**Background**

A rack server keeps unsaved data in its storage controllers' write cache. When the mains fail, the server needs a small backup battery that feeds those controllers while they copy the cache to flash. The battery sits in an existing bay beside the motherboard and plugs into an existing header.

**Goals**

- Deliver 96 W for 90 s, at 6 to 9 V at the plug.
- Recharge from the server's 12 V within 3 hours, and report its state over a two-wire bus.
- Be exchanged without tools while the server is off. One thumb frees the plug with at most 25 N.
- Cost at most 15 US dollars to make, at 500,000 a year.

**Constraints**

- Bay: 139 mm long and 19.6 mm wide, with the server's lid 29 mm above its floor. The lid accepts a push of at most 10 N.
- Holder: at one end, two bars reach 1 mm into the bay and stop 1.6 mm above its floor; the pack hooks under them. At the other end a sprung latch enters the pack by 1 mm. It needs the pack's upper rear corner free for 35 mm along, 4 mm deep and 7.5 mm high.
- Lead: leaves the long front side near the latch, at least 20 mm above the floor, and measures 130 to 160 mm from pack to plug tip. A pull of 20 N must neither reach electrical joints nor free the plug.
- Header: shrouded, 2 × 6 pins, 2.0 mm pitch, 0.5 mm square. Three pins supply, three return and six carry signals or charge. The pins are rated 3 A continuous. The shroud has keyways and two lips for a latch.
- Mass: at most 130 g.
- Environment: server air at 10 to 40 °C, with no fan of its own, and handling shocks of 30 g.
- Standards: any plastics in case and plug to UL 94 V-0; any lithium cells to IEC 62133-2 and UN 38.3.

**Design reasoning**

## Sixteen amps for ninety seconds

The backup takes 96 W × 90 s = 2.4 Wh. At the lowest voltage the current is 96 / 6 = 16 A, or 5.3 A in each power pin. That exceeds the pins' continuous rating, so the contacts rely on the short duty.

The other loads are a 20 N pull on the lead, the lid's push, and shock. A 42 g cell at 30 g pulls with 0.042 × 9.81 × 30 = 12.4 N.

## A cell that nearly fills the bay

Two 18650 lithium-ion cells in series give 7.2 V nominal, 8.4 V charged and 10.8 Wh. Their 20 A rating covers the 16 A. Side by side they need 36.8 mm, so they lie end to end. With their tabs they measure 131.2 mm.

An 18.4 mm cell leaves 1.2 mm of the bay's width for both walls and all play. This decides the case.

| Choice | Option | Result |
|---|---|---|
| Energy store | Supercapacitors | The whole 79 cm³ bay holds about 0.5 Wh at 6 Wh/l: loses |
| | Two 21700 cells | 21 mm across in 19.6 mm: loses |
| | **Two 18650 cells** | Fit, with 10.8 Wh |
| Case | Moulded tube with an end cap | A lengthwise core at 0.6° needs 131 × tan 0.6° = 1.4 mm a side: loses |
| | Folded steel, 0.4 mm | A closed shell of 145 cm² weighs 45 g; with 84 g of cells, 1 g is left for board and lead: loses |
| | **Moulded tray, open at the front, with a snap cover** | The core draws over only 18 mm |

The body is 138.65 × 19.36 × 28.8 mm. A 1 mm back wall would cut into the cells, so the carrier has a 7.4 mm slot behind them, closed by a 0.25 mm film. The cover is 0.9 mm thick and hollowed along the cells. Across the widest point the stack is 0.25 film + 0.03 gap + 18.4 cell + 0.05 gap + 0.63 cover = 19.36 mm.

Cover windows and vents let the server's air pass; the floor slots help only where the bay's floor is open.

## Carrying current without carrying the cells

Four tabs join the cells to the board above them. At the latch end the holder's free corner narrows the board to 12.75 mm, so the blade is 11 mm wide. At 0.3 mm thick it carries 16 / 3.3 = 4.8 A/mm².

Nickel strip would weld more easily, and its extra loss is only about 0.05 W a tab. Copper costs about half as much per kilogram, so the cost aim decides for nickel-plated copper.

The board rests on the tabs' ears, and its ends run between drafted rails with 0.15 mm above and below at the rear and about 0.3 mm at the front. End stops leave the cells about 0.5 mm of play in total. Four beads of polyurethane then bond them to the floor, so that shock doesn't load welds and solder. Two beads cover 2 × 28 × 3.6 = 202 mm² under each cell, which gives 0.06 MPa at 30 g.

The board carries the charger, the gauge and the cut-offs, whose circuit isn't drawn here. It is to charge at about 1 A, end a backup at 6 V and trip at 18 A, below the cells' 20 A.

## Closing a case with no room for screws

Seven hooks hold the cover: one in the roof, two in the floor and two at each end. With the cover centred, their barbs catch by 0.35 to 0.49 mm. The arms are 0.9 or 0.8 mm thick and strain by about 2.0 and 2.8% on the way in (3tδ/2L²), so their sharp roots need a radius. Snaps need no screws and no joining station, which serves the cost aim.

The long window at the latch end runs out through the cover's top edge, so the cover passes the soldered lead.

## A lead that will be pulled

The power wires are 20 AWG. With no heat loss, 5.3 A for 90 s warms them by about 50 K, to some 90 °C in 40 °C air, under their 105 °C rating. At 22 AWG the rise would be 120 K. The signal wires are 22 AWG.

The wires bend out of two staggered rows of holes into a 3.9 mm block of potting compound. The block bonds to the board and, through a leg 11.2 mm wide, to the carrier's wall. If the leg took all 20 N, its bond would see 20 / (11.2 × 3.9) = 0.46 MPa.

Above the lead a tongue, 23 × 12.7 × 0.9 mm, rises 1.5 mm from the roof and keeps the wires in. The lid pushes it down by 1.3 mm, which takes about 6 N (3EIδ/L³ at 2,400 MPa) and holds the pack down.

At the plug, the contacts' crimps and lances alone would take the whole 20 N. So a second block of compound, 14.6 × 4.8 × 2 mm, grips the wires' insulation behind the housing and bonds to its rear face. The pull puts 20 / 39 = 0.51 MPa on that face and 20 / 92 = 0.22 MPa on the insulation. The block is poured with the contacts pushed forward, so that their 0.1 mm of play keeps the lances unloaded.

The plug's latch is a nylon lever, 5 × 1.07 mm, rooted at the nose. Pressed 6.65 mm from its root, it frees its 0.55 mm catch at about 4.4 N when moist (1,000 MPa) and 13 N when dry (3,000 MPa).

## Pieces at 500,000 a year

| Piece | Material | Process and what it asks |
|---|---|---|
| Carrier | PC-ABS V-0 | Injection moulding; 0.6° draft, core out of the front, slides for roof, floor and ends |
| Cover | PC-ABS V-0 | Injection moulding; short hooks, three gates |
| Plug housing | PA6 V-0 | Two-plate mould; every cavity along the pull |
| Cell tab | Copper, nickel-plated | Progressive stamping, tumbling, plating; rounded corners |
| Contacts, two sizes | Phosphor bronze, gold-plated | Progressive stamping and forming; one body, two sets of crimps |
| Terminal rings, board insulators | Fish paper | Die-cut from adhesive stock |
| Back film | Polycarbonate V-0 | Die-cut |
| Label, sticker | Polyester | Die-cut |
| Board | FR4 | Etched, routed, placed and reflowed; parts on top |

Cells, thermistor, wire, ferrite sleeve, tapes and compound are bought.

## Building from the lead inward

1. Crimp and house the lead's wires, push the contacts forward and pour the block behind the plug. Tape the lead, then test it and solder it to the board. Stick the insulators under the board.
2. Put a ring on each positive end and weld the tabs to the cells.
3. Lay the cells in line, add the paper under the lead's joints, lower the board on to the ears and solder it.
4. Solder the thermistor's leads to the board and tape it to a cell.
5. Stick the film on the carrier and lay the two rear beads. Slide the module in, with the wires under the tongue.
6. Lay the front beads and pour the strain relief.
7. Snap the cover on and apply label and sticker.

## Check against the brief

| Target | Verdict |
|---|---|
| 96 W for 90 s | Energy met: 2.4 of 10.8 Wh. Heating to be tested |
| 6 to 9 V | Top met: 8.4 V. Staying above 6 V for 90 s isn't shown: the drop at 16 A, with cold and aged cells, has to be worked out |
| Recharge in 3 h | To be tested: 1.5 Ah / 1 A = 1.5 h, plus the taper |
| Two-wire bus | To be tested with the firmware, once the circuit is drawn |
| Exchange without tools | To be tested in the bay: the plug's latch works by hand, and the pack has to tilt out from under the holder's bars. At 1° it already spans 139.1 mm, so the buyer must be asked how high the bay's ends are |
| Plug freed with 25 N | Met for the latch by calculation: 4.4 to 13 N; the contacts' grip to be tested |
| 15 dollars | Not costed; quotes are needed. Copper tabs, snaps and a die-cut back serve it |
| Bay and lid height | Length and height met at nominal size: 138.65 mm, and 28.8 mm with the tongue pressed; moulding tolerances to be worked out. Width met only with the cover pressed home: 19.46 mm over the sticker, but 19.66 mm if the cover stands out by its hooks' 0.2 mm of play, which must be cut to 0.1 mm |
| Lid push of 10 N | Met by calculation: about 6 N |
| Holder | Met: end recesses 1.1 mm deep, toe 1.5 mm high, corner free for 35.7 × 4.2 × 8 mm |
| Lead of 130 to 160 mm | Met: about 145 mm, leaving the front near the latch about 24 mm above the floor |
| 20 N pull | To be tested, with any share that still reaches the crimps: 0.46 MPa on the compound's bond to the carrier, 0.51 MPa on its bond to the plug, 36 MPa on the plug's barbs |
| Header | Fits by size; contact force and heat to be tested |
| 130 g | To be weighed: estimated at 115 to 125 g |
| 10 to 40 °C, no fan | To be tested; cells estimated to rise 10 to 15 K |
| 30 g shock | To be tested |
| Standards | V-0 grades chosen; their rating at the thinnest walls and the two battery standards to be tested |

The weak spots follow from the bay and the header:

- A cell over 18.48 mm doesn't fit; the purchase drawing must exclude it.
- The power contacts run at 5.3 A against a 3 A continuous rating. Their rise over the 90 s must be tested. The buyer must also be asked for a 90 s rating; without it, the server needs a header with stronger or more pins, as 16 A at 3 A a pin would take all twelve.
- The contact leaves yield a little on first mating, so the grip left has to be measured.
- The tongue stays strained by 1.1% under the lid, so its push will fade; a warm creep test must show what remains and that the root holds.
- The plug latch strains by 3.1% at its root to release, and about 4.1% if pressed on to the body; if dry nylon cracks there, the lever must be made thinner.

design.py (build123d, millimetres) builds the pieces and their assembly, and ends with product, the parts list, where each made piece names the folder of its shop programs. Its other words: bodies: what moves as one, the first standing still; joins: how the copies of a body hold; cables: drawn only; order: each copy with the way it comes from, and how far; show: about six seconds of the product at work; part_of: the larger machine; in_place: wound, tied or threaded where it sits; limbs: a latch, tab or flap that bends as part of its piece; yearly: how many are made in a year; spec: the ratings, loads, sizes and flows of such a product; aside: pushed off its place meanwhile; tools: tool points with their payload.

FILE: design.py
"""Server cache backup battery: two 18650 cells in series, 7.2 V, 10.8 Wh, 96 W."""
from math import atan, degrees, radians, tan

from build123d import *


VOLTS, WATTS = 7.2, 96
LOW_VOLTS = 6  # at the plug under load, where the controller ends a backup
AMPS = WATTS / LOW_VOLTS

# Case
LENGTH, WIDTH, HEIGHT = 138.65, 19.36, 28.8
END, FRONT, BACK = LENGTH / 2, -WIDTH / 2, WIDTH / 2
WALL, ROOF, COVER_T, DRAFT, PLAY = 1.0, 1.2, 0.9, 0.6, 0.1
ROOM_X, CEILING = 67.2, HEIGHT - ROOF
RELIEF_X, RELIEF_Y, RELIEF_R = -33.6, 5.5, 0.8
RELIEF_Z = 20.8
TONGUE_X, TONGUE_Y, TONGUE_RISE, TONGUE_T, TONGUE_R = (-65, -42), (-9.1, 3.6), 1.5, 0.9, (1.5, 3.5)
TONGUE_SLIT = 0.6  # both slits run straight out of the roof's front edge, so that the core draws
TONGUE_ANGLE = degrees(atan(TONGUE_RISE / (TONGUE_Y[1] - TONGUE_Y[0])))
END_GROOVES = [(-4, 2.9), (3.9, 8.6)]
TOE_H = 1.5  # ledge at the grooves' foot
NOTCH_PITCH, NOTCH_W, NOTCH_BACK_W, NOTCH_Y = 33.5, 6.2, 4, -7.7
CORNER_X, SILL, TOP_SILL = 64.3, 3.6, 2.6
SLOT_X, FLOOR_SLOT_W, BACK_SLOT_W = (2, 65.5), 6, 7.4
BACK_FILM, BACK_FILM_T = (135, 14), 0.25  # closes the back where the bay leaves no room for a moulded wall
SADDLE_X, SADDLE_Y = (-52, -18, 18, 52), 4.5
RIB_T, RAIL_X, RAIL_PLAY, STOP_PITCH = 1.3, 66.1, 0.15, 7

# Cover
COVER_X, COVER_Z = ROOM_X - 2 * PLAY, (WALL + 2 * PLAY, CEILING - 2 * PLAY)
WINDOW_Z, LEFT_WINDOW, RIGHT_WINDOW = 16.1, (-52, -2.5), (18.5, 52)
LEAD_GAP_X, LEAD_GAP_Z = -62.5, 23
WINDOW_STEP = [(-2.5, 21.3), (-4.6, 23.4)]
VENT, VENT_PITCH, VENT_GRIDS, VENT_Z = (3.7, 2), (5.5, 4.3), (12, 58.8), 21.15
SIGHT_SLOT, SIGHT_Z = (3.2, 9), 9.6
GATE_MARKS, GATE_MARK_D = [(-40, 14.4), (25.5, 2.8), (65.5, 14.4)], 1.8
HOOK_W, CORNER_HOOK_W, HOOK_PLAY, CORNER_HOOK_Z, LOW_HOOK_X = 3.6, 2.2, 0.2, (2.8, 26.1), (-17, 17)
CATCH_Y, LOW_CATCH_Y, BARB_L, LOW_BARB_L = -1, -4.9, 1.3, 1
# Root, catch, barb's length and height, thickness of arm and tip
HOOK = (NOTCH_Y + COVER_T, CATCH_Y, BARB_L, 0.6, WALL, 0.5)
LOW_HOOK = (FRONT + COVER_T, LOW_CATCH_Y, LOW_BARB_L, 0.5, 0.8, 0.5)
LABEL_X, LABEL_Y, LABEL_RIM, LABEL_R, FILM_T, RECESS = (-28.6, 67), 8.7, 1, 1.3, 0.1, 0.15
STICKER, STICKER_AT = (27, 7), (-53, 8.5)
POCKETS = [(xs, zs) for xs in ((-END, -CORNER_X), (CORNER_X, END)) for zs in ((0, SILL), (HEIGHT - SILL, HEIGHT))]
POCKETS += [((-NOTCH_W / 2, NOTCH_W / 2), zs) for zs in ((0, SILL), (HEIGHT - TOP_SILL, HEIGHT))]

CELL_D, CELL_L, BUTTON_D, BUTTON_H = 18.4, 65, 7.5, 0.3
CELL_R, CELL_Y, CELL_Z = CELL_D / 2, 0.2, 10.35
TROUGH_R, END_PLAY = CELL_R + PLAY / 2, 0.25  # the saddles and the cover are hollowed to the cells
BED_X, BED_L, BED_Y, BED_H = 35, 28, (3.6, 7.2), 4  # beads of adhesive between cells and floor
TAB_T, TAB_W, TAB_HEAD, TAB_H, TAB_SLIT, TAB_EAR = 0.3, 11, 15.4, 13.6, (1, 8), (0.7, 1.2)
TAB_FOOT = 5.5  # the head ends in a flat, so that the cover's lower corner hooks pass under it
RING_D, RING_BORE, PAPER_T = 17.5, 9, 0.25
SHIELD_X, SHIELD_L, SHIELD_ANGLE, SHIELD_ARC = -54, 20, 104, 58  # paper on the cell, under the lead's joints
LONG_INSULATOR, SHORT_INSULATOR, INSULATOR_W, INSULATOR_Y, INSULATOR_X = 63, 44, 10.5, -1.25, 1.2
SENSOR_X, SENSOR_ANGLE = -21, 143
BEAD_D, BEAD_L = 1.4, 5  # thermistor under the tape
PATCH_L, PATCH_ARC, PATCH_T = 15, 38, 0.15
CELL_X = (-TAB_T, TAB_T + CELL_L)
END_TAB_X = CELL_L + 1.5 * TAB_T
STOP_X = END_TAB_X + TAB_T / 2 + END_PLAY
TAB_Y = CELL_Y - (TAB_HEAD - TAB_W) / 2

# Board
BOARD_T, BOARD_Z, BOARD_X, BOARD_Y, BOARD_R = 1.2, 22.3, 66.8, 8.45, 1
BOARD_STEP_X, BOARD_STEP_Y = RELIEF_X + WALL + 0.6, RELIEF_Y - WALL - 0.2  # clears the carrier's relief
BOARD_OUTLINE = [(-BOARD_X, -BOARD_Y), (BOARD_X, -BOARD_Y), (BOARD_X, BOARD_Y),
                 (BOARD_STEP_X, BOARD_Y), (BOARD_STEP_X, BOARD_STEP_Y), (-BOARD_X, BOARD_STEP_Y)]
TAB_SLOTS = [(-END_TAB_X, 0.6), (0, 0.9), (END_TAB_X, 0.6)]
TAB_SLOT_L = TAB_W + 0.4
WIRE_PITCH, WIRE_ROWS = 2.6, [(-61.3, -5.6), (-60, -3)]
SENSOR_HOLES, SENSOR_HOLE_D = [(-7.5, -7.2), (-5.7, -7.2)], 0.6

# Plug, for a shrouded 2 x 6 header at 2.0 pitch with 0.5 square pins
PITCH, COLUMNS = 2, 6
PLUG_W, PLUG_T, PLUG_L, EAR_W, EAR_T, KEY_W, KEY_H = 13, 5.4, 9.2, 15.2, 1.5, 1.3, 1
CAVITY, CAVITY_DRAFT, KEYWAY_W, NOSE, PIN_HOLE, FUNNEL, LANCE_WAY = 1.6, 0.5, 0.4, 0.6, 0.65, 0.15, (0.95, 0.6)
LATCH_W, LATCH_T, LATCH_GAP, LATCH_ROOT, LATCH_L, THUMB_L, THUMB_H = 5, 1.15, 1.3, 1.15, 8.8, 2, 0.4
LATCH_BARB, LATCH_CATCH, LATCH_BARB_Z, LATCH_SWING = 0.6, 0.55, (2.4, 3.6, 6.2), 10.1
LATCH_Y = -PLUG_T / 2 - LATCH_GAP
# The first row of ways lies on the latch's side, and the lances point outward
WAYS = [Pos((COLUMNS / 2 - 0.5 - column) * PITCH, side * PITCH / 2) * Rot(Z=90 - 90 * side) for side in (-1, 1) for column in range(COLUMNS)]
PLUG_AT = Pos(63.5, -58.4, 5.45) * Rot(-44, -34, -52)

# Socket contact, measured from its nose
STRIP_T, BEND_R, CONTACT_L = 0.15, 0.3, 8.3
BOX_W, BOX_H, BOX_Y, LOW_WALL, KEY_WALL, PIN_Z = 1.45, 1.2, (2.6, 3), 0.65, 1.45, 0.75
LEAF_L, LEAF_ANGLE, FLARE_L, FLARE_ANGLE = 1.9, 15, 0.7, 30
LANCE_L, LANCE_W, LANCE_ANGLE = 2.65, 0.4, 7
CRIMP_Y, CURL_R = [(6, 7.05), (7.4, CONTACT_L)], 0.37  # the crimps on strands and insulation
LEAF_ROOT, LANCE_ROOT = BOX_Y[0] - 0.1, BOX_Y[1] + 0.1
LANCE_X, LANCE_SEAT = BOX_H - LANCE_W / 2 - PIN_Z, NOSE + LANCE_ROOT + LANCE_L + PLAY
JACKET_Z = NOSE + CRIMP_Y[1][0] - 2 * PLAY  # where the wire's insulation ends in the housing

# Lead: colour, diameter, seat in the ferrite (column, layer), seat in the round bundle (radius, angle), top of its arch if it crosses the others
POWER, SIGNAL, OUTER, CORE = 1.35, 1.1, 2, 0.65  # 20 AWG and 22 AWG, thin wall, 105 C
CRIMP_H = {POWER: (0.82, 1.45), SIGNAL: (0.64, 1.15)}  # strands and insulation are squeezed by about an eighth
BLACK, RED = "#222222", "#e0303a"
WIRES = [(BLACK, POWER, (0, 0), (OUTER, 0)), ("#1f9a66", SIGNAL, (1, 0), (OUTER, 40)), ("#d8dc2a", SIGNAL, (0, 1), (CORE, 60)),
         (BLACK, POWER, (2, 0), (OUTER, 80)), ("#f07f22", SIGNAL, (3, 0), (OUTER, 120)), (BLACK, POWER, (5, 0), (OUTER, 160)),
         (RED, POWER, (5, 1), (OUTER, 320), (-54.3, -12.2, 26.8)), ("#e8e8e4", SIGNAL, (4, 1), (CORE, 300), (-55.3, -13.5, 26)),
         ("#2a62c8", SIGNAL, (1, 1), (OUTER, 280)), (RED, POWER, (2, 1), (OUTER, 240)),
         ("#6e4038", SIGNAL, (3, 1), (CORE, 180)), (RED, POWER, (4, 0), (OUTER, 200))]
WIRE_HOLE = {POWER: 1.2, SIGNAL: 1}
WIRE_HOLES = [(x + column * WIRE_PITCH, y) for x, y in WIRE_ROWS for column in range(COLUMNS)]
POT_X, POT_Y, POT_LEG_X, POT_H, SOLDER_H, SOLDER_RIM = (-63.2, -44.8), (-8.2, -1.2), -56, 3.9, 0.3, 1  # compound round the wires' roots
ROOT_BENDS = {y: radius for (_, y), radius in zip(WIRE_ROWS, (1.6, 2.8))}
PLUG_POT = (14.6, 4.8, 2)  # compound behind the plug housing
FLAT_PITCH, TWIST_START, TWIST = 1.5, 75, 3.8
BUNDLE_D, TAPE_T = 5.3, 0.3
FERRITE, FERRITE_BORE, FERRITE_Z = (14.5, 8.5), (10, 4), (3.5, 15.5)
WRAP_ROWS = [(0, 12.6, 5.5), (1.5, 13.8, 7.4), *((z, *FERRITE) for z in FERRITE_Z), (19, 13.4, 8.2), (19.6, 12.2, 6.6)]
WRAP_AT = Plane((-55.3, -16.8, 19.6), z_dir=(15, -9.5, -6.5), x_dir=(2, 3, 0)).location
NECK = Pos(3, 2.4, 28.5) * Rot(-22, 22, 0)
LEAD_POINTS = [(-11, -30.7, 17), (18.8, -36.5, 20), (42, -41.3, 19.5), (54.5, -47.3, 16)]
BANDS = [(14.5, 24.5), (45, 55.5), (73.5, 86)]

FROM_FRONT = Plane.XZ.offset(-FRONT)
FROM_BACK = Plane.XZ.offset(WALL - BACK)
ON_BACK = Plane((0, BACK, CELL_Z), x_dir=(1, 0, 0), z_dir=(0, -1, 0))
CELL_AXIS = Plane((0, CELL_Y, CELL_Z), x_dir=(0, 1, 0), z_dir=(1, 0, 0))
TONGUE_AT = Pos(0, TONGUE_Y[1], HEIGHT) * Rot(X=-TONGUE_ANGLE)


def block(xs, ys, zs, mode=Mode.ADD):
    """A box between two values on each axis."""
    with Locations([(min(xs), min(ys), min(zs))]):
        return Box(*(abs(b - a) for a, b in (xs, ys, zs)), align=Align.MIN, mode=mode)


def span(us, vs, mode=Mode.ADD):
    """A rectangle between two values on each axis of the sketch."""
    return Polygon((min(us), min(vs)), (max(us), min(vs)), (max(us), max(vs)), (min(us), max(vs)), align=None, mode=mode)


def notch(x, rim=0):
    """The corners of a notch in the case's front edge, widened by rim."""
    mouth, back = NOTCH_W / 2 + 1.4 * rim, NOTCH_BACK_W / 2 + 0.7 * rim
    return [(x - mouth, FRONT), (x + mouth, FRONT), (x + back, NOTCH_Y + rim), (x - back, NOTCH_Y + rim)]


def corner_notch(rim=0):
    """The same at the right-hand corner, where it runs out through the end wall."""
    mouth, _, _, back = notch(CORNER_X + NOTCH_BACK_W / 2 + rim, rim)
    return [mouth, (END, mouth[1]), (END, back[1]), back]


def label_outline():
    left, right = LABEL_X
    with BuildSketch() as outline:
        Polygon((left, -LABEL_Y), (right, -LABEL_Y), (right, LABEL_Y), (left + 3.2, LABEL_Y), (left, LABEL_Y - 2.4), align=None)
        for corners in (notch(0, LABEL_RIM), notch(NOTCH_PITCH, LABEL_RIM), corner_notch(LABEL_RIM)):
            Polygon(*corners, align=None, mode=Mode.SUBTRACT)
        fillet([v for v in outline.vertices() if v.X > right - PLAY or v.X < left + PLAY and v.Y < 0], LABEL_R)
    return outline.sketch


def carrier_room():
    """The inside of the carrier, drafted toward its open front."""
    with BuildPart() as room:
        with BuildSketch(FROM_FRONT):
            span((-ROOM_X, ROOM_X), (WALL, CEILING))
        extrude(amount=WALL - WIDTH, taper=DRAFT)
        fillet(room.edges().group_by(Axis.Y)[-1], WALL / 2)
        block((-END, RELIEF_X + WALL), (RELIEF_Y - WALL, BACK), (RELIEF_Z - WALL, HEIGHT), Mode.SUBTRACT)
    return room.part


def trough():
    """The room of the cells, between the end stops."""
    with BuildPart() as room:
        with BuildSketch(CELL_AXIS):
            Circle(TROUGH_R)
            Rectangle(2 * CELL_D, CELL_D - 2 * WALL, mode=Mode.INTERSECT)
        extrude(amount=STOP_X - PLAY, both=True)
    return room.part


def tongue():
    """Springs from the rear of the roof and rises over the lead. A wire tucks in under its edge, and a lid presses it flush."""
    with BuildPart() as leaf:
        with BuildSketch() as outline:
            span(TONGUE_X, (TONGUE_Y[0] - TONGUE_Y[1], 2 * PLAY))
            for side, radius in zip((0, -1), TONGUE_R):
                fillet(outline.vertices().group_by(Axis.X)[side].sort_by(Axis.Y)[0], radius)
        extrude(amount=-TONGUE_T)
    return TONGUE_AT * leaf.part


def make_carrier():
    with BuildPart() as carrier:
        block((-END, END), (FRONT, BACK), (0, HEIGHT))
        add(carrier_room(), mode=Mode.SUBTRACT)
        # Saddles behind the cells, which also carry the board's rear edge
        with BuildSketch(FROM_BACK):
            for x in SADDLE_X:
                span((x - RIB_T / 2, x + RIB_T / 2), (WALL / 2, BOARD_Z - RAIL_PLAY if x > RELIEF_X else RELIEF_Z))
        extrude(amount=BACK - WALL - SADDLE_Y, taper=DRAFT)
        add(trough(), mode=Mode.SUBTRACT)
        # End stops for the cells and rails for the board; all but the upper rails also seat the cover
        seat = FRONT + COVER_T
        ribs = [(STOP_X, CELL_Z - STOP_PITCH / 2, seat), (STOP_X, CELL_Z + STOP_PITCH / 2, seat),
                (RAIL_X, BOARD_Z - RAIL_PLAY - RIB_T / 2, seat), (RAIL_X, BOARD_Z + BOARD_T + RAIL_PLAY + RIB_T / 2, NOTCH_Y + 2 * WALL)]
        for side in (-1, 1):
            for x, z, front in ribs:
                with BuildSketch(FROM_BACK):
                    span((side * x, side * (ROOM_X + WALL / 2)), (z - RIB_T / 2, z + RIB_T / 2))
                extrude(amount=BACK - WALL - front, taper=DRAFT)
        # Relief of the rear corner
        with BuildSketch(Plane.XZ.offset(-BACK)):
            span((-END - 1, RELIEF_X), (RELIEF_Z, HEIGHT + 1))
        extrude(amount=BACK - RELIEF_Y, taper=DRAFT, mode=Mode.SUBTRACT)
        fillet(carrier.edges(Select.LAST).filter_by(Axis.Z).group_by(Axis.Y)[-1].sort_by(Axis.X)[-1], RELIEF_R)
        # Pocket for the holder's latch
        with BuildSketch(Plane.YZ.offset(-END)):
            span((NOTCH_Y + WALL, RELIEF_Y - WALL), (WALL, CEILING))
            span((NOTCH_Y + WALL, BACK - WALL), (WALL, RELIEF_Z - WALL))
        extrude(amount=END - ROOM_X - WALL, mode=Mode.SUBTRACT)
        # Ribs for the holder's slot, and the toe that hooks under it
        for groove in END_GROOVES:
            block((ROOM_X + WALL, END), groove, (TOE_H, HEIGHT), Mode.SUBTRACT)
        # Notches in the front edges and corners
        for z in (0, HEIGHT - SILL):
            with BuildSketch(Plane.XY.offset(z)):
                for x in (-NOTCH_PITCH, 0, NOTCH_PITCH):
                    Polygon(*notch(x), align=None)
                Polygon(*corner_notch(), align=None)
                mirror(about=Plane.YZ)
            extrude(amount=SILL, mode=Mode.SUBTRACT)
        # Air slots under the cells
        with BuildSketch():
            with Locations([(side * sum(SLOT_X) / 2, CELL_Y) for side in (-1, 1)]):
                RectangleRounded(SLOT_X[1] - SLOT_X[0], FLOOR_SLOT_W, 1.5)
        extrude(amount=2 * WALL, mode=Mode.SUBTRACT)
        # Slot behind the cells, in the recess of the film that closes it
        block((-STOP_X + PLAY, STOP_X - PLAY), (SADDLE_Y, BACK), (CELL_Z - BACK_SLOT_W / 2, CELL_Z + BACK_SLOT_W / 2), Mode.SUBTRACT)
        with BuildSketch(ON_BACK):
            RectangleRounded(*(size + 4 * PLAY for size in BACK_FILM), 1)
        extrude(amount=BACK_FILM_T, mode=Mode.SUBTRACT)
        # Windows for the cover's barbs
        half = HOOK_W / 2 + HOOK_PLAY
        block((-half, half), (CATCH_Y - HOOK_PLAY, CATCH_Y + BARB_L + 0.3), (HEIGHT - 2 * WALL, HEIGHT), Mode.SUBTRACT)
        for x in LOW_HOOK_X:
            block((x - half, x + half), (LOW_CATCH_Y - HOOK_PLAY, 0), (0, 2 * WALL), Mode.SUBTRACT)
        for side in (-1, 1):
            for z in CORNER_HOOK_Z:
                zs = (z - CORNER_HOOK_W / 2 - HOOK_PLAY, z + CORNER_HOOK_W / 2 + HOOK_PLAY)
                block((side * (ROOM_X - 0.2), side * (ROOM_X + WALL)), (CATCH_Y - HOOK_PLAY, CATCH_Y + BARB_L + 0.3), zs, Mode.SUBTRACT)
        with BuildSketch(Plane.XY.offset(HEIGHT)):
            add(label_outline())
            offset(amount=0.25, kind=Kind.INTERSECTION)
        extrude(amount=-RECESS, mode=Mode.SUBTRACT)
        block((TONGUE_X[0] - TONGUE_SLIT, TONGUE_X[1] + TONGUE_SLIT), (FRONT, TONGUE_Y[1]), (CEILING - WALL, HEIGHT), Mode.SUBTRACT)
        add(tongue())
    return carrier.part


def hook(width, root, catch, barb_l, barb, arm_t, tip_t):
    """A drafted arm along y with its outer face on z = 0; the barb points up, and catches at y = catch."""
    tip = catch + barb_l
    lean = (tip - root) * tan(radians(DRAFT))
    with BuildPart() as arm:
        with BuildSketch(Plane.XZ.offset(-root)):
            Rectangle(width, 2 * COVER_T)
        extrude(amount=root - tip, taper=DRAFT)
        with BuildSketch(Plane.YZ):
            Polygon((root, -arm_t), (catch, -arm_t), (tip, -tip_t), (tip, 0), (catch + 0.25, barb), (catch, barb), (catch, lean), (root, 0), align=None)
        extrude(amount=width, both=True, mode=Mode.INTERSECT)
    return arm.part

def make_cover():
    with BuildPart() as cover:
        with BuildSketch(FROM_FRONT) as plate:
            span((-COVER_X, COVER_X), COVER_Z)
            Polygon((LEFT_WINDOW[0], WINDOW_Z), (LEFT_WINDOW[1], WINDOW_Z), *WINDOW_STEP, (WINDOW_STEP[1][0], HEIGHT),
                    (LEAD_GAP_X, HEIGHT), (LEAD_GAP_X, LEAD_GAP_Z), (LEFT_WINDOW[0], LEAD_GAP_Z), align=None, mode=Mode.SUBTRACT)
            span(RIGHT_WINDOW, (WINDOW_Z, HEIGHT), Mode.SUBTRACT)
            fillet([v for v in plate.vertices() if round(v.Y, 1) in (WINDOW_Z, LEAD_GAP_Z)], 0.6)
            fillet([v for v in plate.vertices() if (round(v.X, 1), round(v.Y, 1)) in WINDOW_STEP], 1.5)
            with Locations([(x, VENT_Z) for x in VENT_GRIDS]), GridLocations(*VENT_PITCH, 2, 3):
                Rectangle(*VENT, mode=Mode.SUBTRACT)
            with Locations((0, SIGHT_Z)):
                RectangleRounded(*SIGHT_SLOT, 0.6, mode=Mode.SUBTRACT)
            with Locations((-NOTCH_PITCH, 0), (NOTCH_PITCH, 0)):
                Rectangle(NOTCH_W - 1, 2 * SILL, mode=Mode.SUBTRACT)
        extrude(amount=-COVER_T)
        # Pockets, set back to the carrier's notches, carry the upper and corner hooks; the two under the cells spring from the plate
        with BuildSketch(FROM_FRONT):
            for xs, zs in POCKETS:
                span((xs[0] - COVER_T, xs[1] + COVER_T), (zs[0] - COVER_T, zs[1] + COVER_T))
            span((-COVER_X, COVER_X), COVER_Z, Mode.INTERSECT)
        extrude(amount=FRONT - NOTCH_Y - COVER_T)
        for xs, zs in POCKETS:
            block(xs, (FRONT, NOTCH_Y), zs, Mode.SUBTRACT)
        add(trough(), mode=Mode.SUBTRACT)
        add(Pos(Z=COVER_Z[1]) * hook(HOOK_W, *HOOK))
        with Locations([Pos(x, 0, COVER_Z[0]) * Rot(Y=180) for x in LOW_HOOK_X]):
            add(hook(HOOK_W, *LOW_HOOK))
        with Locations([Pos(side * COVER_X, 0, z) * Rot(Y=90 * side) for side in (-1, 1) for z in CORNER_HOOK_Z]):
            add(hook(CORNER_HOOK_W, *HOOK))
        with BuildSketch(FROM_FRONT):
            with Locations(GATE_MARKS):
                Circle(GATE_MARK_D / 2)
        extrude(amount=-RECESS, mode=Mode.SUBTRACT)
    return cover.part


def make_cell():
    with BuildPart() as cell:
        Cylinder(CELL_R, CELL_L - BUTTON_H, align=(Align.CENTER, Align.CENTER, Align.MIN))
        chamfer(cell.edges().filter_by(GeomType.CIRCLE), 0.4)
        Cylinder(BUTTON_D / 2, CELL_L, align=(Align.CENTER, Align.CENTER, Align.MIN))
    return cell.part

def make_cell_tab():
    """The slit lets each half of the head lie flat on the cell for its welds. The board rests on the two ears, and the blade is soldered in it."""
    front, rear, seat = -TAB_HEAD / 2, TAB_W - TAB_HEAD / 2, BOARD_Z - CELL_Z
    with BuildPart() as tab:
        with BuildSketch() as outline:
            Circle(TAB_HEAD / 2)
            span((front, rear), (0, TAB_H))
            span((-TAB_HEAD, TAB_HEAD), (-TAB_HEAD, -TAB_FOOT), Mode.SUBTRACT)
            fillet([v for v in outline.vertices() if abs(v.Y) > 1], 1)
            span((front - TAB_EAR[0], rear + TAB_EAR[0]), (seat - TAB_EAR[1], seat))
            fillet([v for v in outline.vertices() if not front - PLAY < v.X < rear + PLAY and v.Y > TAB_HEAD / 2], TAB_T / 2)
            SlotOverall(TAB_SLIT[1], TAB_SLIT[0], rotation=90, mode=Mode.SUBTRACT)
        extrude(amount=TAB_T)
    return tab.part


def make_terminal_ring():
    """Covers the can's rim where the positive tab crosses it."""
    with BuildPart() as ring:
        with BuildSketch():
            Circle(RING_D / 2)
            Circle(RING_BORE / 2, mode=Mode.SUBTRACT)
        extrude(amount=PAPER_T)
    return ring.part


def make_cell_adhesive():
    """Fills the wedge between a cell and the floor: it carries the cell, and stiffens the floor at the cover's catches."""
    floor = WALL + (CELL_Y - FRONT) * tan(radians(DRAFT)) - CELL_Z
    with BuildPart() as bead:
        with BuildSketch(Plane.YZ):
            span(BED_Y, (floor, floor + BED_H))
            Circle(CELL_R, mode=Mode.SUBTRACT)
        extrude(amount=BED_L / 2, both=True)
    return bead.part


def make_joint_insulator():
    """Lies on the cell, under the cut ends of the lead's wires."""
    with BuildPart() as shield:
        with BuildSketch(Plane.XZ.rotated((0, 0, -SHIELD_ARC / 2))):
            span((CELL_R, CELL_R + PAPER_T), (-SHIELD_L / 2, SHIELD_L / 2))
        revolve(axis=Axis.Z, revolution_arc=SHIELD_ARC)
    return shield.part


def make_insulator(length):
    """Lies under the board, over a cell."""
    with BuildPart() as strip:
        with BuildSketch():
            RectangleRounded(length, INSULATOR_W, 1)
        extrude(amount=PAPER_T)
    return strip.part


def make_thermistor():
    with BuildPart() as bead:
        Cylinder(BEAD_D / 2, BEAD_L)
        fillet(bead.edges().filter_by(GeomType.CIRCLE), 0.5)
    return bead.part


def make_sensor_tape():
    """Pressed down over the thermistor on the cell."""
    reach = 2 * CELL_R
    with BuildPart() as tape:
        with BuildSketch() as section:
            for more, mode in ((PATCH_T, Mode.ADD), (0, Mode.SUBTRACT)):
                with BuildSketch(mode=mode) as layer:
                    Circle(CELL_R + more)
                    with Locations((CELL_R + BEAD_D / 2, 0)):
                        Circle(BEAD_D / 2 + more + 0.01)
                    fillet([v for v in layer.vertices() if abs(v.Y) > 0.01], 2.5 - more)
            Polygon((0, 0), *((reach, k * reach * tan(radians(PATCH_ARC / 2))) for k in (-1, 1)), align=None, mode=Mode.INTERSECT)
        extrude(amount=PATCH_L / 2, both=True)
    return tape.part


def make_board():
    with BuildPart() as board:
        with BuildSketch() as outline:
            Polygon(*BOARD_OUTLINE, align=None)
            fillet(outline.vertices(), BOARD_R)
            for x, width in TAB_SLOTS:
                with Locations((x, TAB_Y)):
                    SlotOverall(TAB_SLOT_L, width, rotation=90, mode=Mode.SUBTRACT)
            for at, wire in zip(WIRE_HOLES, WIRES):
                with Locations(at):
                    Circle(WIRE_HOLE[wire[1]] / 2, mode=Mode.SUBTRACT)
            with Locations(SENSOR_HOLES):
                Circle(SENSOR_HOLE_D / 2, mode=Mode.SUBTRACT)
        extrude(amount=BOARD_T)
    return board.part


def make_label():
    with BuildPart() as label:
        extrude(label_outline(), amount=FILM_T)
    return label.part


def make_back_film():
    with BuildPart() as film:
        with BuildSketch():
            RectangleRounded(*BACK_FILM, 1)
        extrude(amount=BACK_FILM_T)
    return film.part


def make_sticker():
    with BuildPart() as sticker:
        with BuildSketch():
            RectangleRounded(*STICKER, 0.5)
        extrude(amount=FILM_T)
    return sticker.part


def plug_cavities():
    """A keyway for the contact's tall wall lets it in one way up only; the mouth is wider, for the crimp on the insulation."""
    side, play, step = CAVITY / 2, (CAVITY - BOX_W) / 2, JACKET_Z - PLAY
    floor = -PIN_Z - play
    with BuildPart() as cavity:
        with BuildSketch(Plane.XY.offset(step)):
            span((floor, BOX_H - PIN_Z + play), (-side, side))
            span((floor, floor + CAVITY), (-side, KEYWAY_W - side))
        extrude(amount=NOSE - step, taper=CAVITY_DRAFT)
        block((floor, floor + CAVITY), (-side, side), (step, PLUG_L))
    return [way * cavity.part for way in WAYS]


def make_plug_housing():
    shoulder, face = PLUG_L - EAR_T, LATCH_Y - LATCH_T
    with BuildPart() as plug:
        with BuildSketch(Plane.XY.offset(shoulder)):
            Rectangle(PLUG_W, PLUG_T)
            for side in (-1, 1):
                span((side * PLUG_W / 2, side * (PLUG_W / 2 - KEY_W)), (-PLUG_T / 2 - KEY_H, 0))
        extrude(amount=-shoulder, taper=DRAFT)
        block((-EAR_W / 2, EAR_W / 2), (-PLUG_T / 2, PLUG_T / 2), (shoulder, PLUG_L))
        with BuildSketch(Plane.YZ) as latch:
            Polygon((face + PLAY, 0), (-PLUG_T / 2 + 0.2, 0), (-PLUG_T / 2 + 0.2, LATCH_ROOT), (LATCH_Y, LATCH_ROOT), (LATCH_Y - PLAY, LATCH_L),
                    (face - THUMB_H, LATCH_L), (face - THUMB_H, LATCH_L - THUMB_L + 0.6), (face, LATCH_L - THUMB_L), align=None)
            fillet(latch.vertices().group_by(Axis.X)[0], 0.5)
            fillet(latch.vertices().group_by(Axis.Y)[0].sort_by(Axis.X)[0], LATCH_T)
        extrude(amount=LATCH_W / 2, both=True)
        # A barb on each flank of the latch starts from a point, rides under the header's lips, and catches behind them by LATCH_CATCH
        with BuildSketch(Plane.YZ):
            point, lip, catch = LATCH_BARB_Z
            Polygon((LATCH_Y - PLAY, point), (LATCH_Y - PLAY, catch), (face + PLAY, catch), (face + PLAY + LATCH_CATCH, lip), align=None)
        extrude(amount=LATCH_W / 2 + LATCH_BARB, both=True)
        add(plug_cavities(), mode=Mode.SUBTRACT)
        with Locations(WAYS):
            Box(PIN_HOLE, PIN_HOLE, 2 * NOSE, mode=Mode.SUBTRACT)
            with Locations((LANCE_X, (BOX_W - STRIP_T + LANCE_WAY[1]) / 2, LANCE_SEAT / 2)):
                Box(*LANCE_WAY, LANCE_SEAT, mode=Mode.SUBTRACT)
        with BuildSketch():
            with Locations(WAYS):
                Rectangle(PIN_HOLE + 2 * FUNNEL, PIN_HOLE + 2 * FUNNEL)
        extrude(amount=FUNNEL, taper=45, mode=Mode.SUBTRACT)
        # Two lance ways open to the outside, beside the latch's root
        for way in (WAYS[1], WAYS[COLUMNS - 2]):
            x = way.position.X - LANCE_X
            block((x - LANCE_WAY[0] / 2, x + LANCE_WAY[0] / 2), (-PLUG_T / 2, -PITCH), (0, 2), Mode.SUBTRACT)
    return plug.part


def channel(height):
    """The contact's section, with walls of that height."""
    corner = min(BEND_R + STRIP_T, height - 0.005)
    with BuildSketch() as section:
        with Locations((0, height)):
            RectangleRounded(BOX_W, 2 * height, corner)
            RectangleRounded(BOX_W - 2 * STRIP_T, 2 * (height - STRIP_T), corner - STRIP_T, mode=Mode.SUBTRACT)
        span((-BOX_W, BOX_W), (0, height), Mode.INTERSECT)
    return section.sketch


def crimp(height):
    """The same with its two wings curled into the wire."""
    with BuildSketch() as section:
        for radius, mode in ((CURL_R, Mode.ADD), (CURL_R - STRIP_T, Mode.SUBTRACT)):
            with Locations([(side * (BOX_W / 2 - CURL_R), height - CURL_R) for side in (-1, 1)]):
                Circle(radius, mode=mode)
        span((-BOX_W, BOX_W), (height - CURL_R, height), Mode.INTERSECT)
        add(channel(height - CURL_R))
    return section.sketch


def socket(barrels):
    """A channel along y: two leaves grip the pin, a lance locks it in the housing, and two barrels take the strands and the insulation."""
    wall, corner = (BOX_W - STRIP_T) / 2, BEND_R + STRIP_T
    knee = Vector(wall, LEAF_ROOT) + Vector(0, -LEAF_L).rotate(Axis.Z, -LEAF_ANGLE)
    leaf = [(wall, BOX_Y[0]), (wall, LEAF_ROOT), knee, knee + Vector(0, -FLARE_L).rotate(Axis.Z, FLARE_ANGLE)]
    lance = [(wall, BOX_Y[1]), (wall, LANCE_ROOT), Vector(wall, LANCE_ROOT) + Vector(0, LANCE_L).rotate(Axis.Z, -LANCE_ANGLE)]
    links = [(BOX_Y[1], CRIMP_Y[0][0]), (CRIMP_Y[0][1], CRIMP_Y[1][0])]

    def finger(points, low):
        with BuildSketch(Plane.XY.offset(low)) as strip:
            with BuildLine():
                FilletPolyline(*points, radius=BEND_R + STRIP_T / 2)
            trace(line_width=STRIP_T)
        return extrude(strip.sketch, amount=BOX_H - low, dir=(0, 0, 1), mode=Mode.PRIVATE)

    with BuildPart() as contact:
        add(finger(leaf, corner))
        mirror(about=Plane.YZ)
        for ys, section in [(BOX_Y, channel(BOX_H)), *((ys, channel(LOW_WALL)) for ys in links), *zip(CRIMP_Y, barrels)]:
            extrude(Plane.XZ.offset(-ys[0]) * section, amount=ys[1] - ys[0], dir=(0, 1, 0))
        block((corner - BOX_W / 2, BOX_W / 2 - corner), (0, BOX_Y[0]), (0, STRIP_T))
        add(finger(lance, BOX_H - LANCE_W))
        # The tall wall across from the lance keys the contact, and carries the current
        block((-BOX_W / 2, STRIP_T - BOX_W / 2), (BOX_Y[0], LANCE_ROOT + LANCE_L), (LOW_WALL, KEY_WALL))
    return contact.part


def make_contact():
    return socket([crimp(height) for height in CRIMP_H[POWER]])


def make_signal_contact():
    return socket([crimp(height) for height in CRIMP_H[SIGNAL]])


def make_strain_relief():
    """Poured in the carrier: it embeds each wire's bend, and bonds to the board and, by a leg, to the carrier's rear wall."""
    (left, front), (right, rear) = WIRE_HOLES[0], WIRE_HOLES[-1]
    with BuildPart() as pot:
        with BuildSketch() as outline:
            span(POT_X, POT_Y)
            span((POT_LEG_X, POT_X[1]), (POT_Y[1], RELIEF_Y - WALL))
            fillet([v for v in outline.vertices() if v.Y < 0], 0.8)
        extrude(amount=POT_H)
        block((left - SOLDER_RIM, right + SOLDER_RIM), (front - SOLDER_RIM, rear + SOLDER_RIM), (0, SOLDER_H), Mode.SUBTRACT)
        for (x, y), row in zip(WIRE_HOLES, WIRES):
            radius = ROOT_BENDS[y]
            with BuildSketch(Plane.XY):
                with Locations((x, y)):
                    Circle(row[1] / 2)
            revolve(axis=Axis((x, y - radius, 0), (1, 0, 0)), revolution_arc=90, mode=Mode.SUBTRACT)
            with BuildSketch(Plane.XZ.offset(radius - y)):
                with Locations((x, radius)):
                    Circle(row[1] / 2)
            extrude(amount=WIDTH, mode=Mode.SUBTRACT)
    return pot.part


def make_plug_relief():
    """Poured behind the plug housing: it grips each wire's insulation, and bonds to the rear face."""
    width, depth, height = PLUG_POT
    with BuildPart() as pot:
        with BuildSketch():
            RectangleRounded(width, depth, 0.8)
            for way, row in zip(WAYS, WIRES):
                with Locations((way.position.X, way.position.Y)):
                    Circle(row[1] / 2, mode=Mode.SUBTRACT)
        extrude(amount=height)
    return pot.part


def make_ferrite():
    with BuildPart() as core:
        with BuildSketch(Plane.XY.offset(FERRITE_Z[0])):
            SlotOverall(*FERRITE)
            SlotOverall(*FERRITE_BORE, mode=Mode.SUBTRACT)
        extrude(amount=FERRITE_Z[1] - FERRITE_Z[0])
    return core.part


def make_ferrite_wrap():
    rows = [(Pos(Z=z), w, h) for z, w, h in WRAP_ROWS] + [(NECK, BUNDLE_D + 1, BUNDLE_D)]
    with BuildPart() as wrap:
        for more, mode in ((2 * TAPE_T, Mode.ADD), (0, Mode.SUBTRACT)):
            for place, w, h in rows:
                with BuildSketch(place):
                    SlotOverall(w + more, h + more)
            loft(ruled=True, mode=mode)
    return wrap.part


SPINE = Spline((WRAP_AT * NECK).position, *LEAD_POINTS, tangents=[Plane(WRAP_AT * NECK).z_dir, -Plane(PLUG_AT).z_dir])


def station(mm):
    """The section of the round bundle so far from the ferrite's wrap, with x upward."""
    along = SPINE % (mm / SPINE.length)
    return Plane(SPINE @ (mm / SPINE.length), z_dir=along, x_dir=Vector(0, 0, 1) - along * along.Z).location


def make_band(start, end):
    with BuildPart() as band:
        for d, mode in ((BUNDLE_D + 2 * TAPE_T, Mode.ADD), (BUNDLE_D, Mode.SUBTRACT)):
            for k in range(4):
                with BuildSketch(station(start).inverse() * station(start + (end - start) * k / 3)):
                    Circle(d / 2)
            loft(mode=mode)
    return band.part


def stop(place, way=None):
    """A point of a cable, which runs along the place's z if no way is given."""
    return ["pack", list(place.position), list((way or Plane(place).z_dir).normalized())]


def wire(hole, way, colour, d, flat, seat, arch=None):
    """From the board, out of the compound under the tongue, through the ferrite and along the twisted bundle into its contact."""
    x, y = hole
    in_bundle = lambda mm: station(mm) * Rot(Z=seat[1] - TWIST_START - TWIST * mm) * Pos(X=seat[0])
    in_ferrite = WRAP_AT * Pos((flat[0] - (COLUMNS - 1) / 2) * FLAT_PITCH, (flat[1] - 0.5) * FLAT_PITCH)
    steps = [k * (BANDS[-1][1] - 0.5) / 11 for k in range(12)]
    top, radius, forward = BOARD_Z + BOARD_T, ROOT_BENDS[y], Vector(0, -1, 0)
    out = Pos(x, FRONT + COVER_T, top + radius)
    chord = (in_ferrite.position - out.position).normalized()
    through = [stop(Pos(x, y, top)), stop(Pos(x, y - radius, top + radius), forward), stop(out, forward),
               *([stop(Pos(arch), chord)] if arch else []),
               stop(in_ferrite, chord + Plane(WRAP_AT).z_dir), *(stop(in_ferrite * Pos(Z=z)) for z in FERRITE_Z),
               *(stop(in_bundle(mm), in_bundle(mm + 0.2).position - in_bundle(mm).position) for mm in steps),
               *(stop(PLUG_AT * way * Pos(Z=z) * Rot(X=180)) for z in (PLUG_L + PLUG_POT[2], JACKET_Z))]
    return {"d": d, "finish": f"{colour} plastic", "through": through}


def on_cell(x, angle):
    return CELL_AXIS.location * Pos(Z=x) * Rot(Z=angle)


BEAD_AT = on_cell(SENSOR_X, SENSOR_ANGLE) * Pos(X=CELL_R + BEAD_D / 2)
SENSOR_LEADS = [{"d": 0.5, "finish": "black plastic", "through": [
    stop(BEAD_AT * Pos(0, y, BEAD_L / 2)), stop(BEAD_AT * Pos(0, y, PATCH_L / 2 + 2)), stop(Pos(*hole, BOARD_Z))]}
    for y, hole in zip((-0.27, 0.27), SENSOR_HOLES)]
POWER_WAYS, SIGNAL_WAYS = ([way for way, row in zip(WAYS, WIRES) if row[1] == d] for d in (POWER, SIGNAL))
POWER_CONTACTS = [f"Contact-{k + 1}" for k in range(len(POWER_WAYS))]
CONTACTS = POWER_CONTACTS + [f"Signal contact-{k + 1}" for k in range(len(SIGNAL_WAYS))]
CONTACT = {"material": "phosphor bronze", "finish": "gold", "flexible": True, "set": True}
INTO_PLUG = list(Plane(PLUG_AT).z_dir)
LEAD_ASIDE = {name: [0, -10, 20] for name in ("Ferrite-1", "Ferrite wrap-1")}  # the lead is bent up, out of the cover's way
FISH_PAPER = {"material": "card", "finish": "#30383a card"}  # fish paper with an adhesive back
COMPOUND = {"bought": "polyurethane potting resin, non-sag, flame-retardant", "finish": "black plastic"}
CLOTH = {"material": "fabric", "finish": "#1c1c1e fabric"}


def cell_group(n):
    """A cell with its ring and its two tabs."""
    return {"group": f"cell {n}", "steps": [
        {"put": [f"Cell-{n}"]},
        {"put": [f"Terminal ring-{n}"], "from": [-1, 0, 0], "travel": 10},
        {"put": [f"Cell tab-{2 * n - 1}"], "from": [-1, 0, 0], "travel": 10},
        {"put": [f"Cell tab-{2 * n}"], "from": [1, 0, 0], "travel": 10}]}


product = {
    "name": "Server cache backup battery, 96 W",
    "yearly": 500000,
    "part_of": "rack server",

    "pieces": {
        "Carrier": {"folder": "carrier", "material": "PC-ABS V0", "finish": "#2b2b2d plastic"},
        "Cover": {"folder": "cover", "material": "PC-ABS V0", "finish": "#232325 plastic"},
        "Cell": {"bought": "lithium-ion cell 18650, 3.6 V 1500 mAh 20 A, steel can", "material": "steel", "finish": "#2f7be0 plastic", "grams": 42},
        "Cell tab": {"folder": "cell_tab", "material": "copper", "finish": "nickel"},
        "Cell adhesive": {**COMPOUND, "grams": 0.25},
        "Joint insulator": {"bought": "fish paper tape 20 mm, adhesive", **FISH_PAPER},
        "Terminal ring": {"folder": "terminal_ring", **FISH_PAPER},
        "Short insulator": {"folder": "short_insulator", **FISH_PAPER},
        "Long insulator": {"folder": "long_insulator", **FISH_PAPER},
        "Board": {"folder": "board", "material": "FR4", "finish": "#17506a plastic"},
        "Thermistor": {"bought": "NTC thermistor 10k, epoxy bead with leads", "finish": "black plastic", "grams": 0.02},
        "Sensor tape": {"bought": "cloth tape 15 mm", **CLOTH},
        "Strain relief": {**COMPOUND, "grams": 0.8},
        "Plug relief": {**COMPOUND, "grams": 0.13},
        "Label": {"folder": "label", "material": "PET", "finish": "#38a0e6 plastic"},
        "Back film": {"folder": "back_film", "material": "PC V0", "finish": "#232325 plastic"},
        "Sticker": {"folder": "sticker", "material": "PET", "finish": "white plastic"},
        "Plug housing": {"folder": "plug_housing", "material": "PA6 V0", "finish": "white plastic"},
        "Contact": {"folder": "contact", **CONTACT},
        "Signal contact": {"folder": "signal_contact", **CONTACT},
        "Ferrite": {"bought": "flat ferrite sleeve 14.5 x 8.5 x 12", "finish": "dark grey paint", "grams": 4},
        **{name: {"bought": "cloth harness tape", **CLOTH} for name in ("Ferrite wrap", "First band", "Middle band", "Last band")},
    },
    "bodies": {"pack": ["Carrier-1"]},  # the lead bends, and carries the ferrite, the tapes and the plug with it
    # Also: each wire is soldered in the board and crimped in its contact, the thermistor's leads are soldered, and the tapes stick to the wires
    "joins": [
        ["Cover-1", "Carrier-1", "snap"], ["Label-1", "Carrier-1", "glue"], ["Sticker-1", "Cover-1", "glue"], ["Back film-1", "Carrier-1", "glue"],
        *([f"Cell tab-{k + 1}", f"Cell-{k // 2 + 1}", "weld"] for k in range(4)),  # laser spot welds
        *([f"Cell tab-{k + 1}", "Board-1", "solder"] for k in range(4)),
        *([f"Terminal ring-{n}", f"Cell-{n}", "glue"] for n in (1, 2)),
        ["Short insulator-1", "Board-1", "glue"], ["Long insulator-1", "Board-1", "glue"], ["Joint insulator-1", "Cell-1", "glue"],
        ["Strain relief-1", "Board-1", "glue"], ["Strain relief-1", "Carrier-1", "glue"],
        ["Plug relief-1", "Plug housing-1", "glue"],
        *([f"Cell adhesive-{k + 1}", other, "glue"] for k in range(4) for other in (f"Cell-{k % 2 + 1}", "Carrier-1")),
        ["Sensor tape-1", "Cell-1", "glue"], ["Thermistor-1", "Sensor tape-1", "glue"], ["Ferrite wrap-1", "Ferrite-1", "glue"],
        *([contact, "Plug housing-1", "snap"] for contact in CONTACTS),
    ],
    "limbs": [{"name": "latch", "of": "Plug housing-1", "box": [[-LATCH_W / 2 - 1, LATCH_Y - 2, LATCH_ROOT], [LATCH_W / 2 + 1, LATCH_Y + PLAY, PLUG_L]],
               "at": list((PLUG_AT * Pos(0, LATCH_Y - LATCH_T / 2, LATCH_ROOT)).position), "axis": list(-Plane(PLUG_AT).x_dir), "range": [0, LATCH_SWING]},
              {"name": "tongue", "of": "Carrier-1", "box": [[TONGUE_X[0] - PLAY, FRONT, CEILING], [TONGUE_X[1] + PLAY, TONGUE_Y[1] - PLAY, HEIGHT + 2 * TONGUE_RISE]],
               "at": [TONGUE_X[0], TONGUE_Y[1], HEIGHT - TONGUE_T / 2], "axis": [1, 0, 0], "range": [0, TONGUE_ANGLE]}],
    "cables": [wire(hole, way, *row) for hole, way, row in zip(WIRE_HOLES, WAYS, WIRES)] + SENSOR_LEADS,

    # The lead is crimped, housed, potted, taped and tested as a harness, and soldered to the board before the cells are
    "order": [
        {"group": "plug", "steps": [{"put": CONTACTS}, {"put": ["Plug housing-1"], "from": [-v for v in INTO_PLUG], "travel": 12},
                                    {"put": ["Plug relief-1"], "in_place": "poured"}]},
        {"put": ["@plug"]},
        {"put": ["Ferrite-1"], "from": [0, -1, 0], "travel": 20},
        {"put": ["Ferrite wrap-1", "First band-1", "Middle band-1", "Last band-1"], "in_place": "wound"},
        {"group": "module", "steps": [
            cell_group(1), {"put": ["@cell 1"]},
            cell_group(2), {"put": ["@cell 2"], "from": [1, 0, 0], "travel": 20},
            {"put": ["Joint insulator-1"], "from": [0, 0, 1], "travel": 10},
            {"group": "board", "steps": [{"put": ["Board-1"]}, {"put": ["Short insulator-1", "Long insulator-1"], "from": [0, 0, -1], "travel": 10}]},
            {"put": ["@board"], "from": [0, 0, 1], "travel": 10},
            {"put": ["Thermistor-1"], "from": [0, -1, 0], "travel": 10},
            {"put": ["Sensor tape-1"], "from": [0, -1, 0.5], "travel": 10}]},
        {"put": ["@module"], "from": [0, 1, 0], "travel": 25},
        {"group": "bed", "steps": [
            {"put": ["Carrier-1"]},
            {"put": ["Back film-1"], "from": [0, 1, 0], "travel": 10},
            {"put": ["Cell adhesive-1", "Cell adhesive-2"], "in_place": "poured"}]},
        {"put": ["@bed"], "from": [0, 1, 0], "travel": 25},
        {"put": ["Cell adhesive-3", "Cell adhesive-4", "Strain relief-1"], "in_place": "poured"},
        {"put": ["Cover-1"], "from": [0, -1, 0], "travel": 15, "aside": LEAD_ASIDE},
        {"put": ["Label-1"], "from": [0, 0, 1], "travel": 10},
        {"put": ["Sticker-1"], "from": [0, -1, 0], "travel": 10, "aside": LEAD_ASIDE},
    ],
    "show": [{"move": {"latch": LATCH_SWING}, "seconds": 1.5}, {"move": {"latch": 0}, "seconds": 1.5},
             {"move": {"tongue": TONGUE_ANGLE}, "seconds": 1.5}, {"move": {"tongue": 0}, "seconds": 1.5}],
    "spec": {"size": [None, None, HEIGHT + TONGUE_RISE], "grams": 115, "volts": VOLTS, "watts": WATTS,
             # The latch that frees the pack belongs to the chassis; the pack tilts off its toe and lifts out
             "swap": {"pull": [0, 0, 1], "grip": "Carrier-1", "tools": False},
             "amps": {**{f"Cell tab-{k + 1}": AMPS for k in range(4)}, **{name: AMPS / 3 for name in POWER_CONTACTS}}},
}

if __name__ == "__main__":
    cell, tab, ring, adhesive = make_cell(), make_cell_tab(), make_terminal_ring(), make_cell_adhesive()
    contact, signal_contact = make_contact(), make_signal_contact()
    under_board = Pos(0, INSULATOR_Y, BOARD_Z - PAPER_T)
    cells = [on_cell(x, 0) * Rot(X=180) for x in CELL_X]
    in_way = Plane((-PIN_Z, 0, NOSE), x_dir=(0, 1, 0), z_dir=(1, 0, 0)).location
    assembly = Compound(children=[
        Location() * make_carrier(),  # Carrier-1
        Location() * make_cover(),  # Cover-1
        *[place * cell for place in cells],  # Cell
        *[on_cell(x + dx, 0) * tab for x in CELL_X for dx in (-CELL_L - TAB_T, 0)],  # Cell tab
        *[place * Pos(Z=CELL_L - BUTTON_H) * ring for place in cells],  # Terminal ring
        *[Pos(side * BED_X, CELL_Y, CELL_Z) * Rot(X=DRAFT) * Rot(Z=turn) * adhesive for turn in (0, 180) for side in (-1, 1)],  # Cell adhesive
        on_cell(SHIELD_X, SHIELD_ANGLE) * make_joint_insulator(),  # Joint insulator-1
        under_board * Pos(X=-INSULATOR_X - SHORT_INSULATOR / 2) * make_insulator(SHORT_INSULATOR),  # Short insulator-1
        under_board * Pos(X=INSULATOR_X + LONG_INSULATOR / 2) * make_insulator(LONG_INSULATOR),  # Long insulator-1
        Pos(Z=BOARD_Z) * make_board(),  # Board-1
        Pos(Z=BOARD_Z + BOARD_T) * make_strain_relief(),  # Strain relief-1
        BEAD_AT * make_thermistor(),  # Thermistor-1
        on_cell(SENSOR_X, SENSOR_ANGLE) * make_sensor_tape(),  # Sensor tape-1
        Pos(Z=HEIGHT - RECESS) * make_label(),  # Label-1
        ON_BACK.location * make_back_film(),  # Back film-1
        FROM_FRONT.location * Pos(*STICKER_AT) * make_sticker(),  # Sticker-1
        PLUG_AT * make_plug_housing(),  # Plug housing-1
        PLUG_AT * Pos(Z=PLUG_L) * make_plug_relief(),  # Plug relief-1
        *[PLUG_AT * way * in_way * contact for way in POWER_WAYS],  # Contact
        *[PLUG_AT * way * in_way * signal_contact for way in SIGNAL_WAYS],  # Signal contact
        WRAP_AT * make_ferrite(),  # Ferrite-1
        WRAP_AT * make_ferrite_wrap(),  # Ferrite wrap-1
        station(BANDS[0][0]) * make_band(*BANDS[0]),  # First band-1
        station(BANDS[1][0]) * make_band(*BANDS[1]),  # Middle band-1
        station(BANDS[2][0]) * make_band(*BANDS[2]),  # Last band-1
    ])
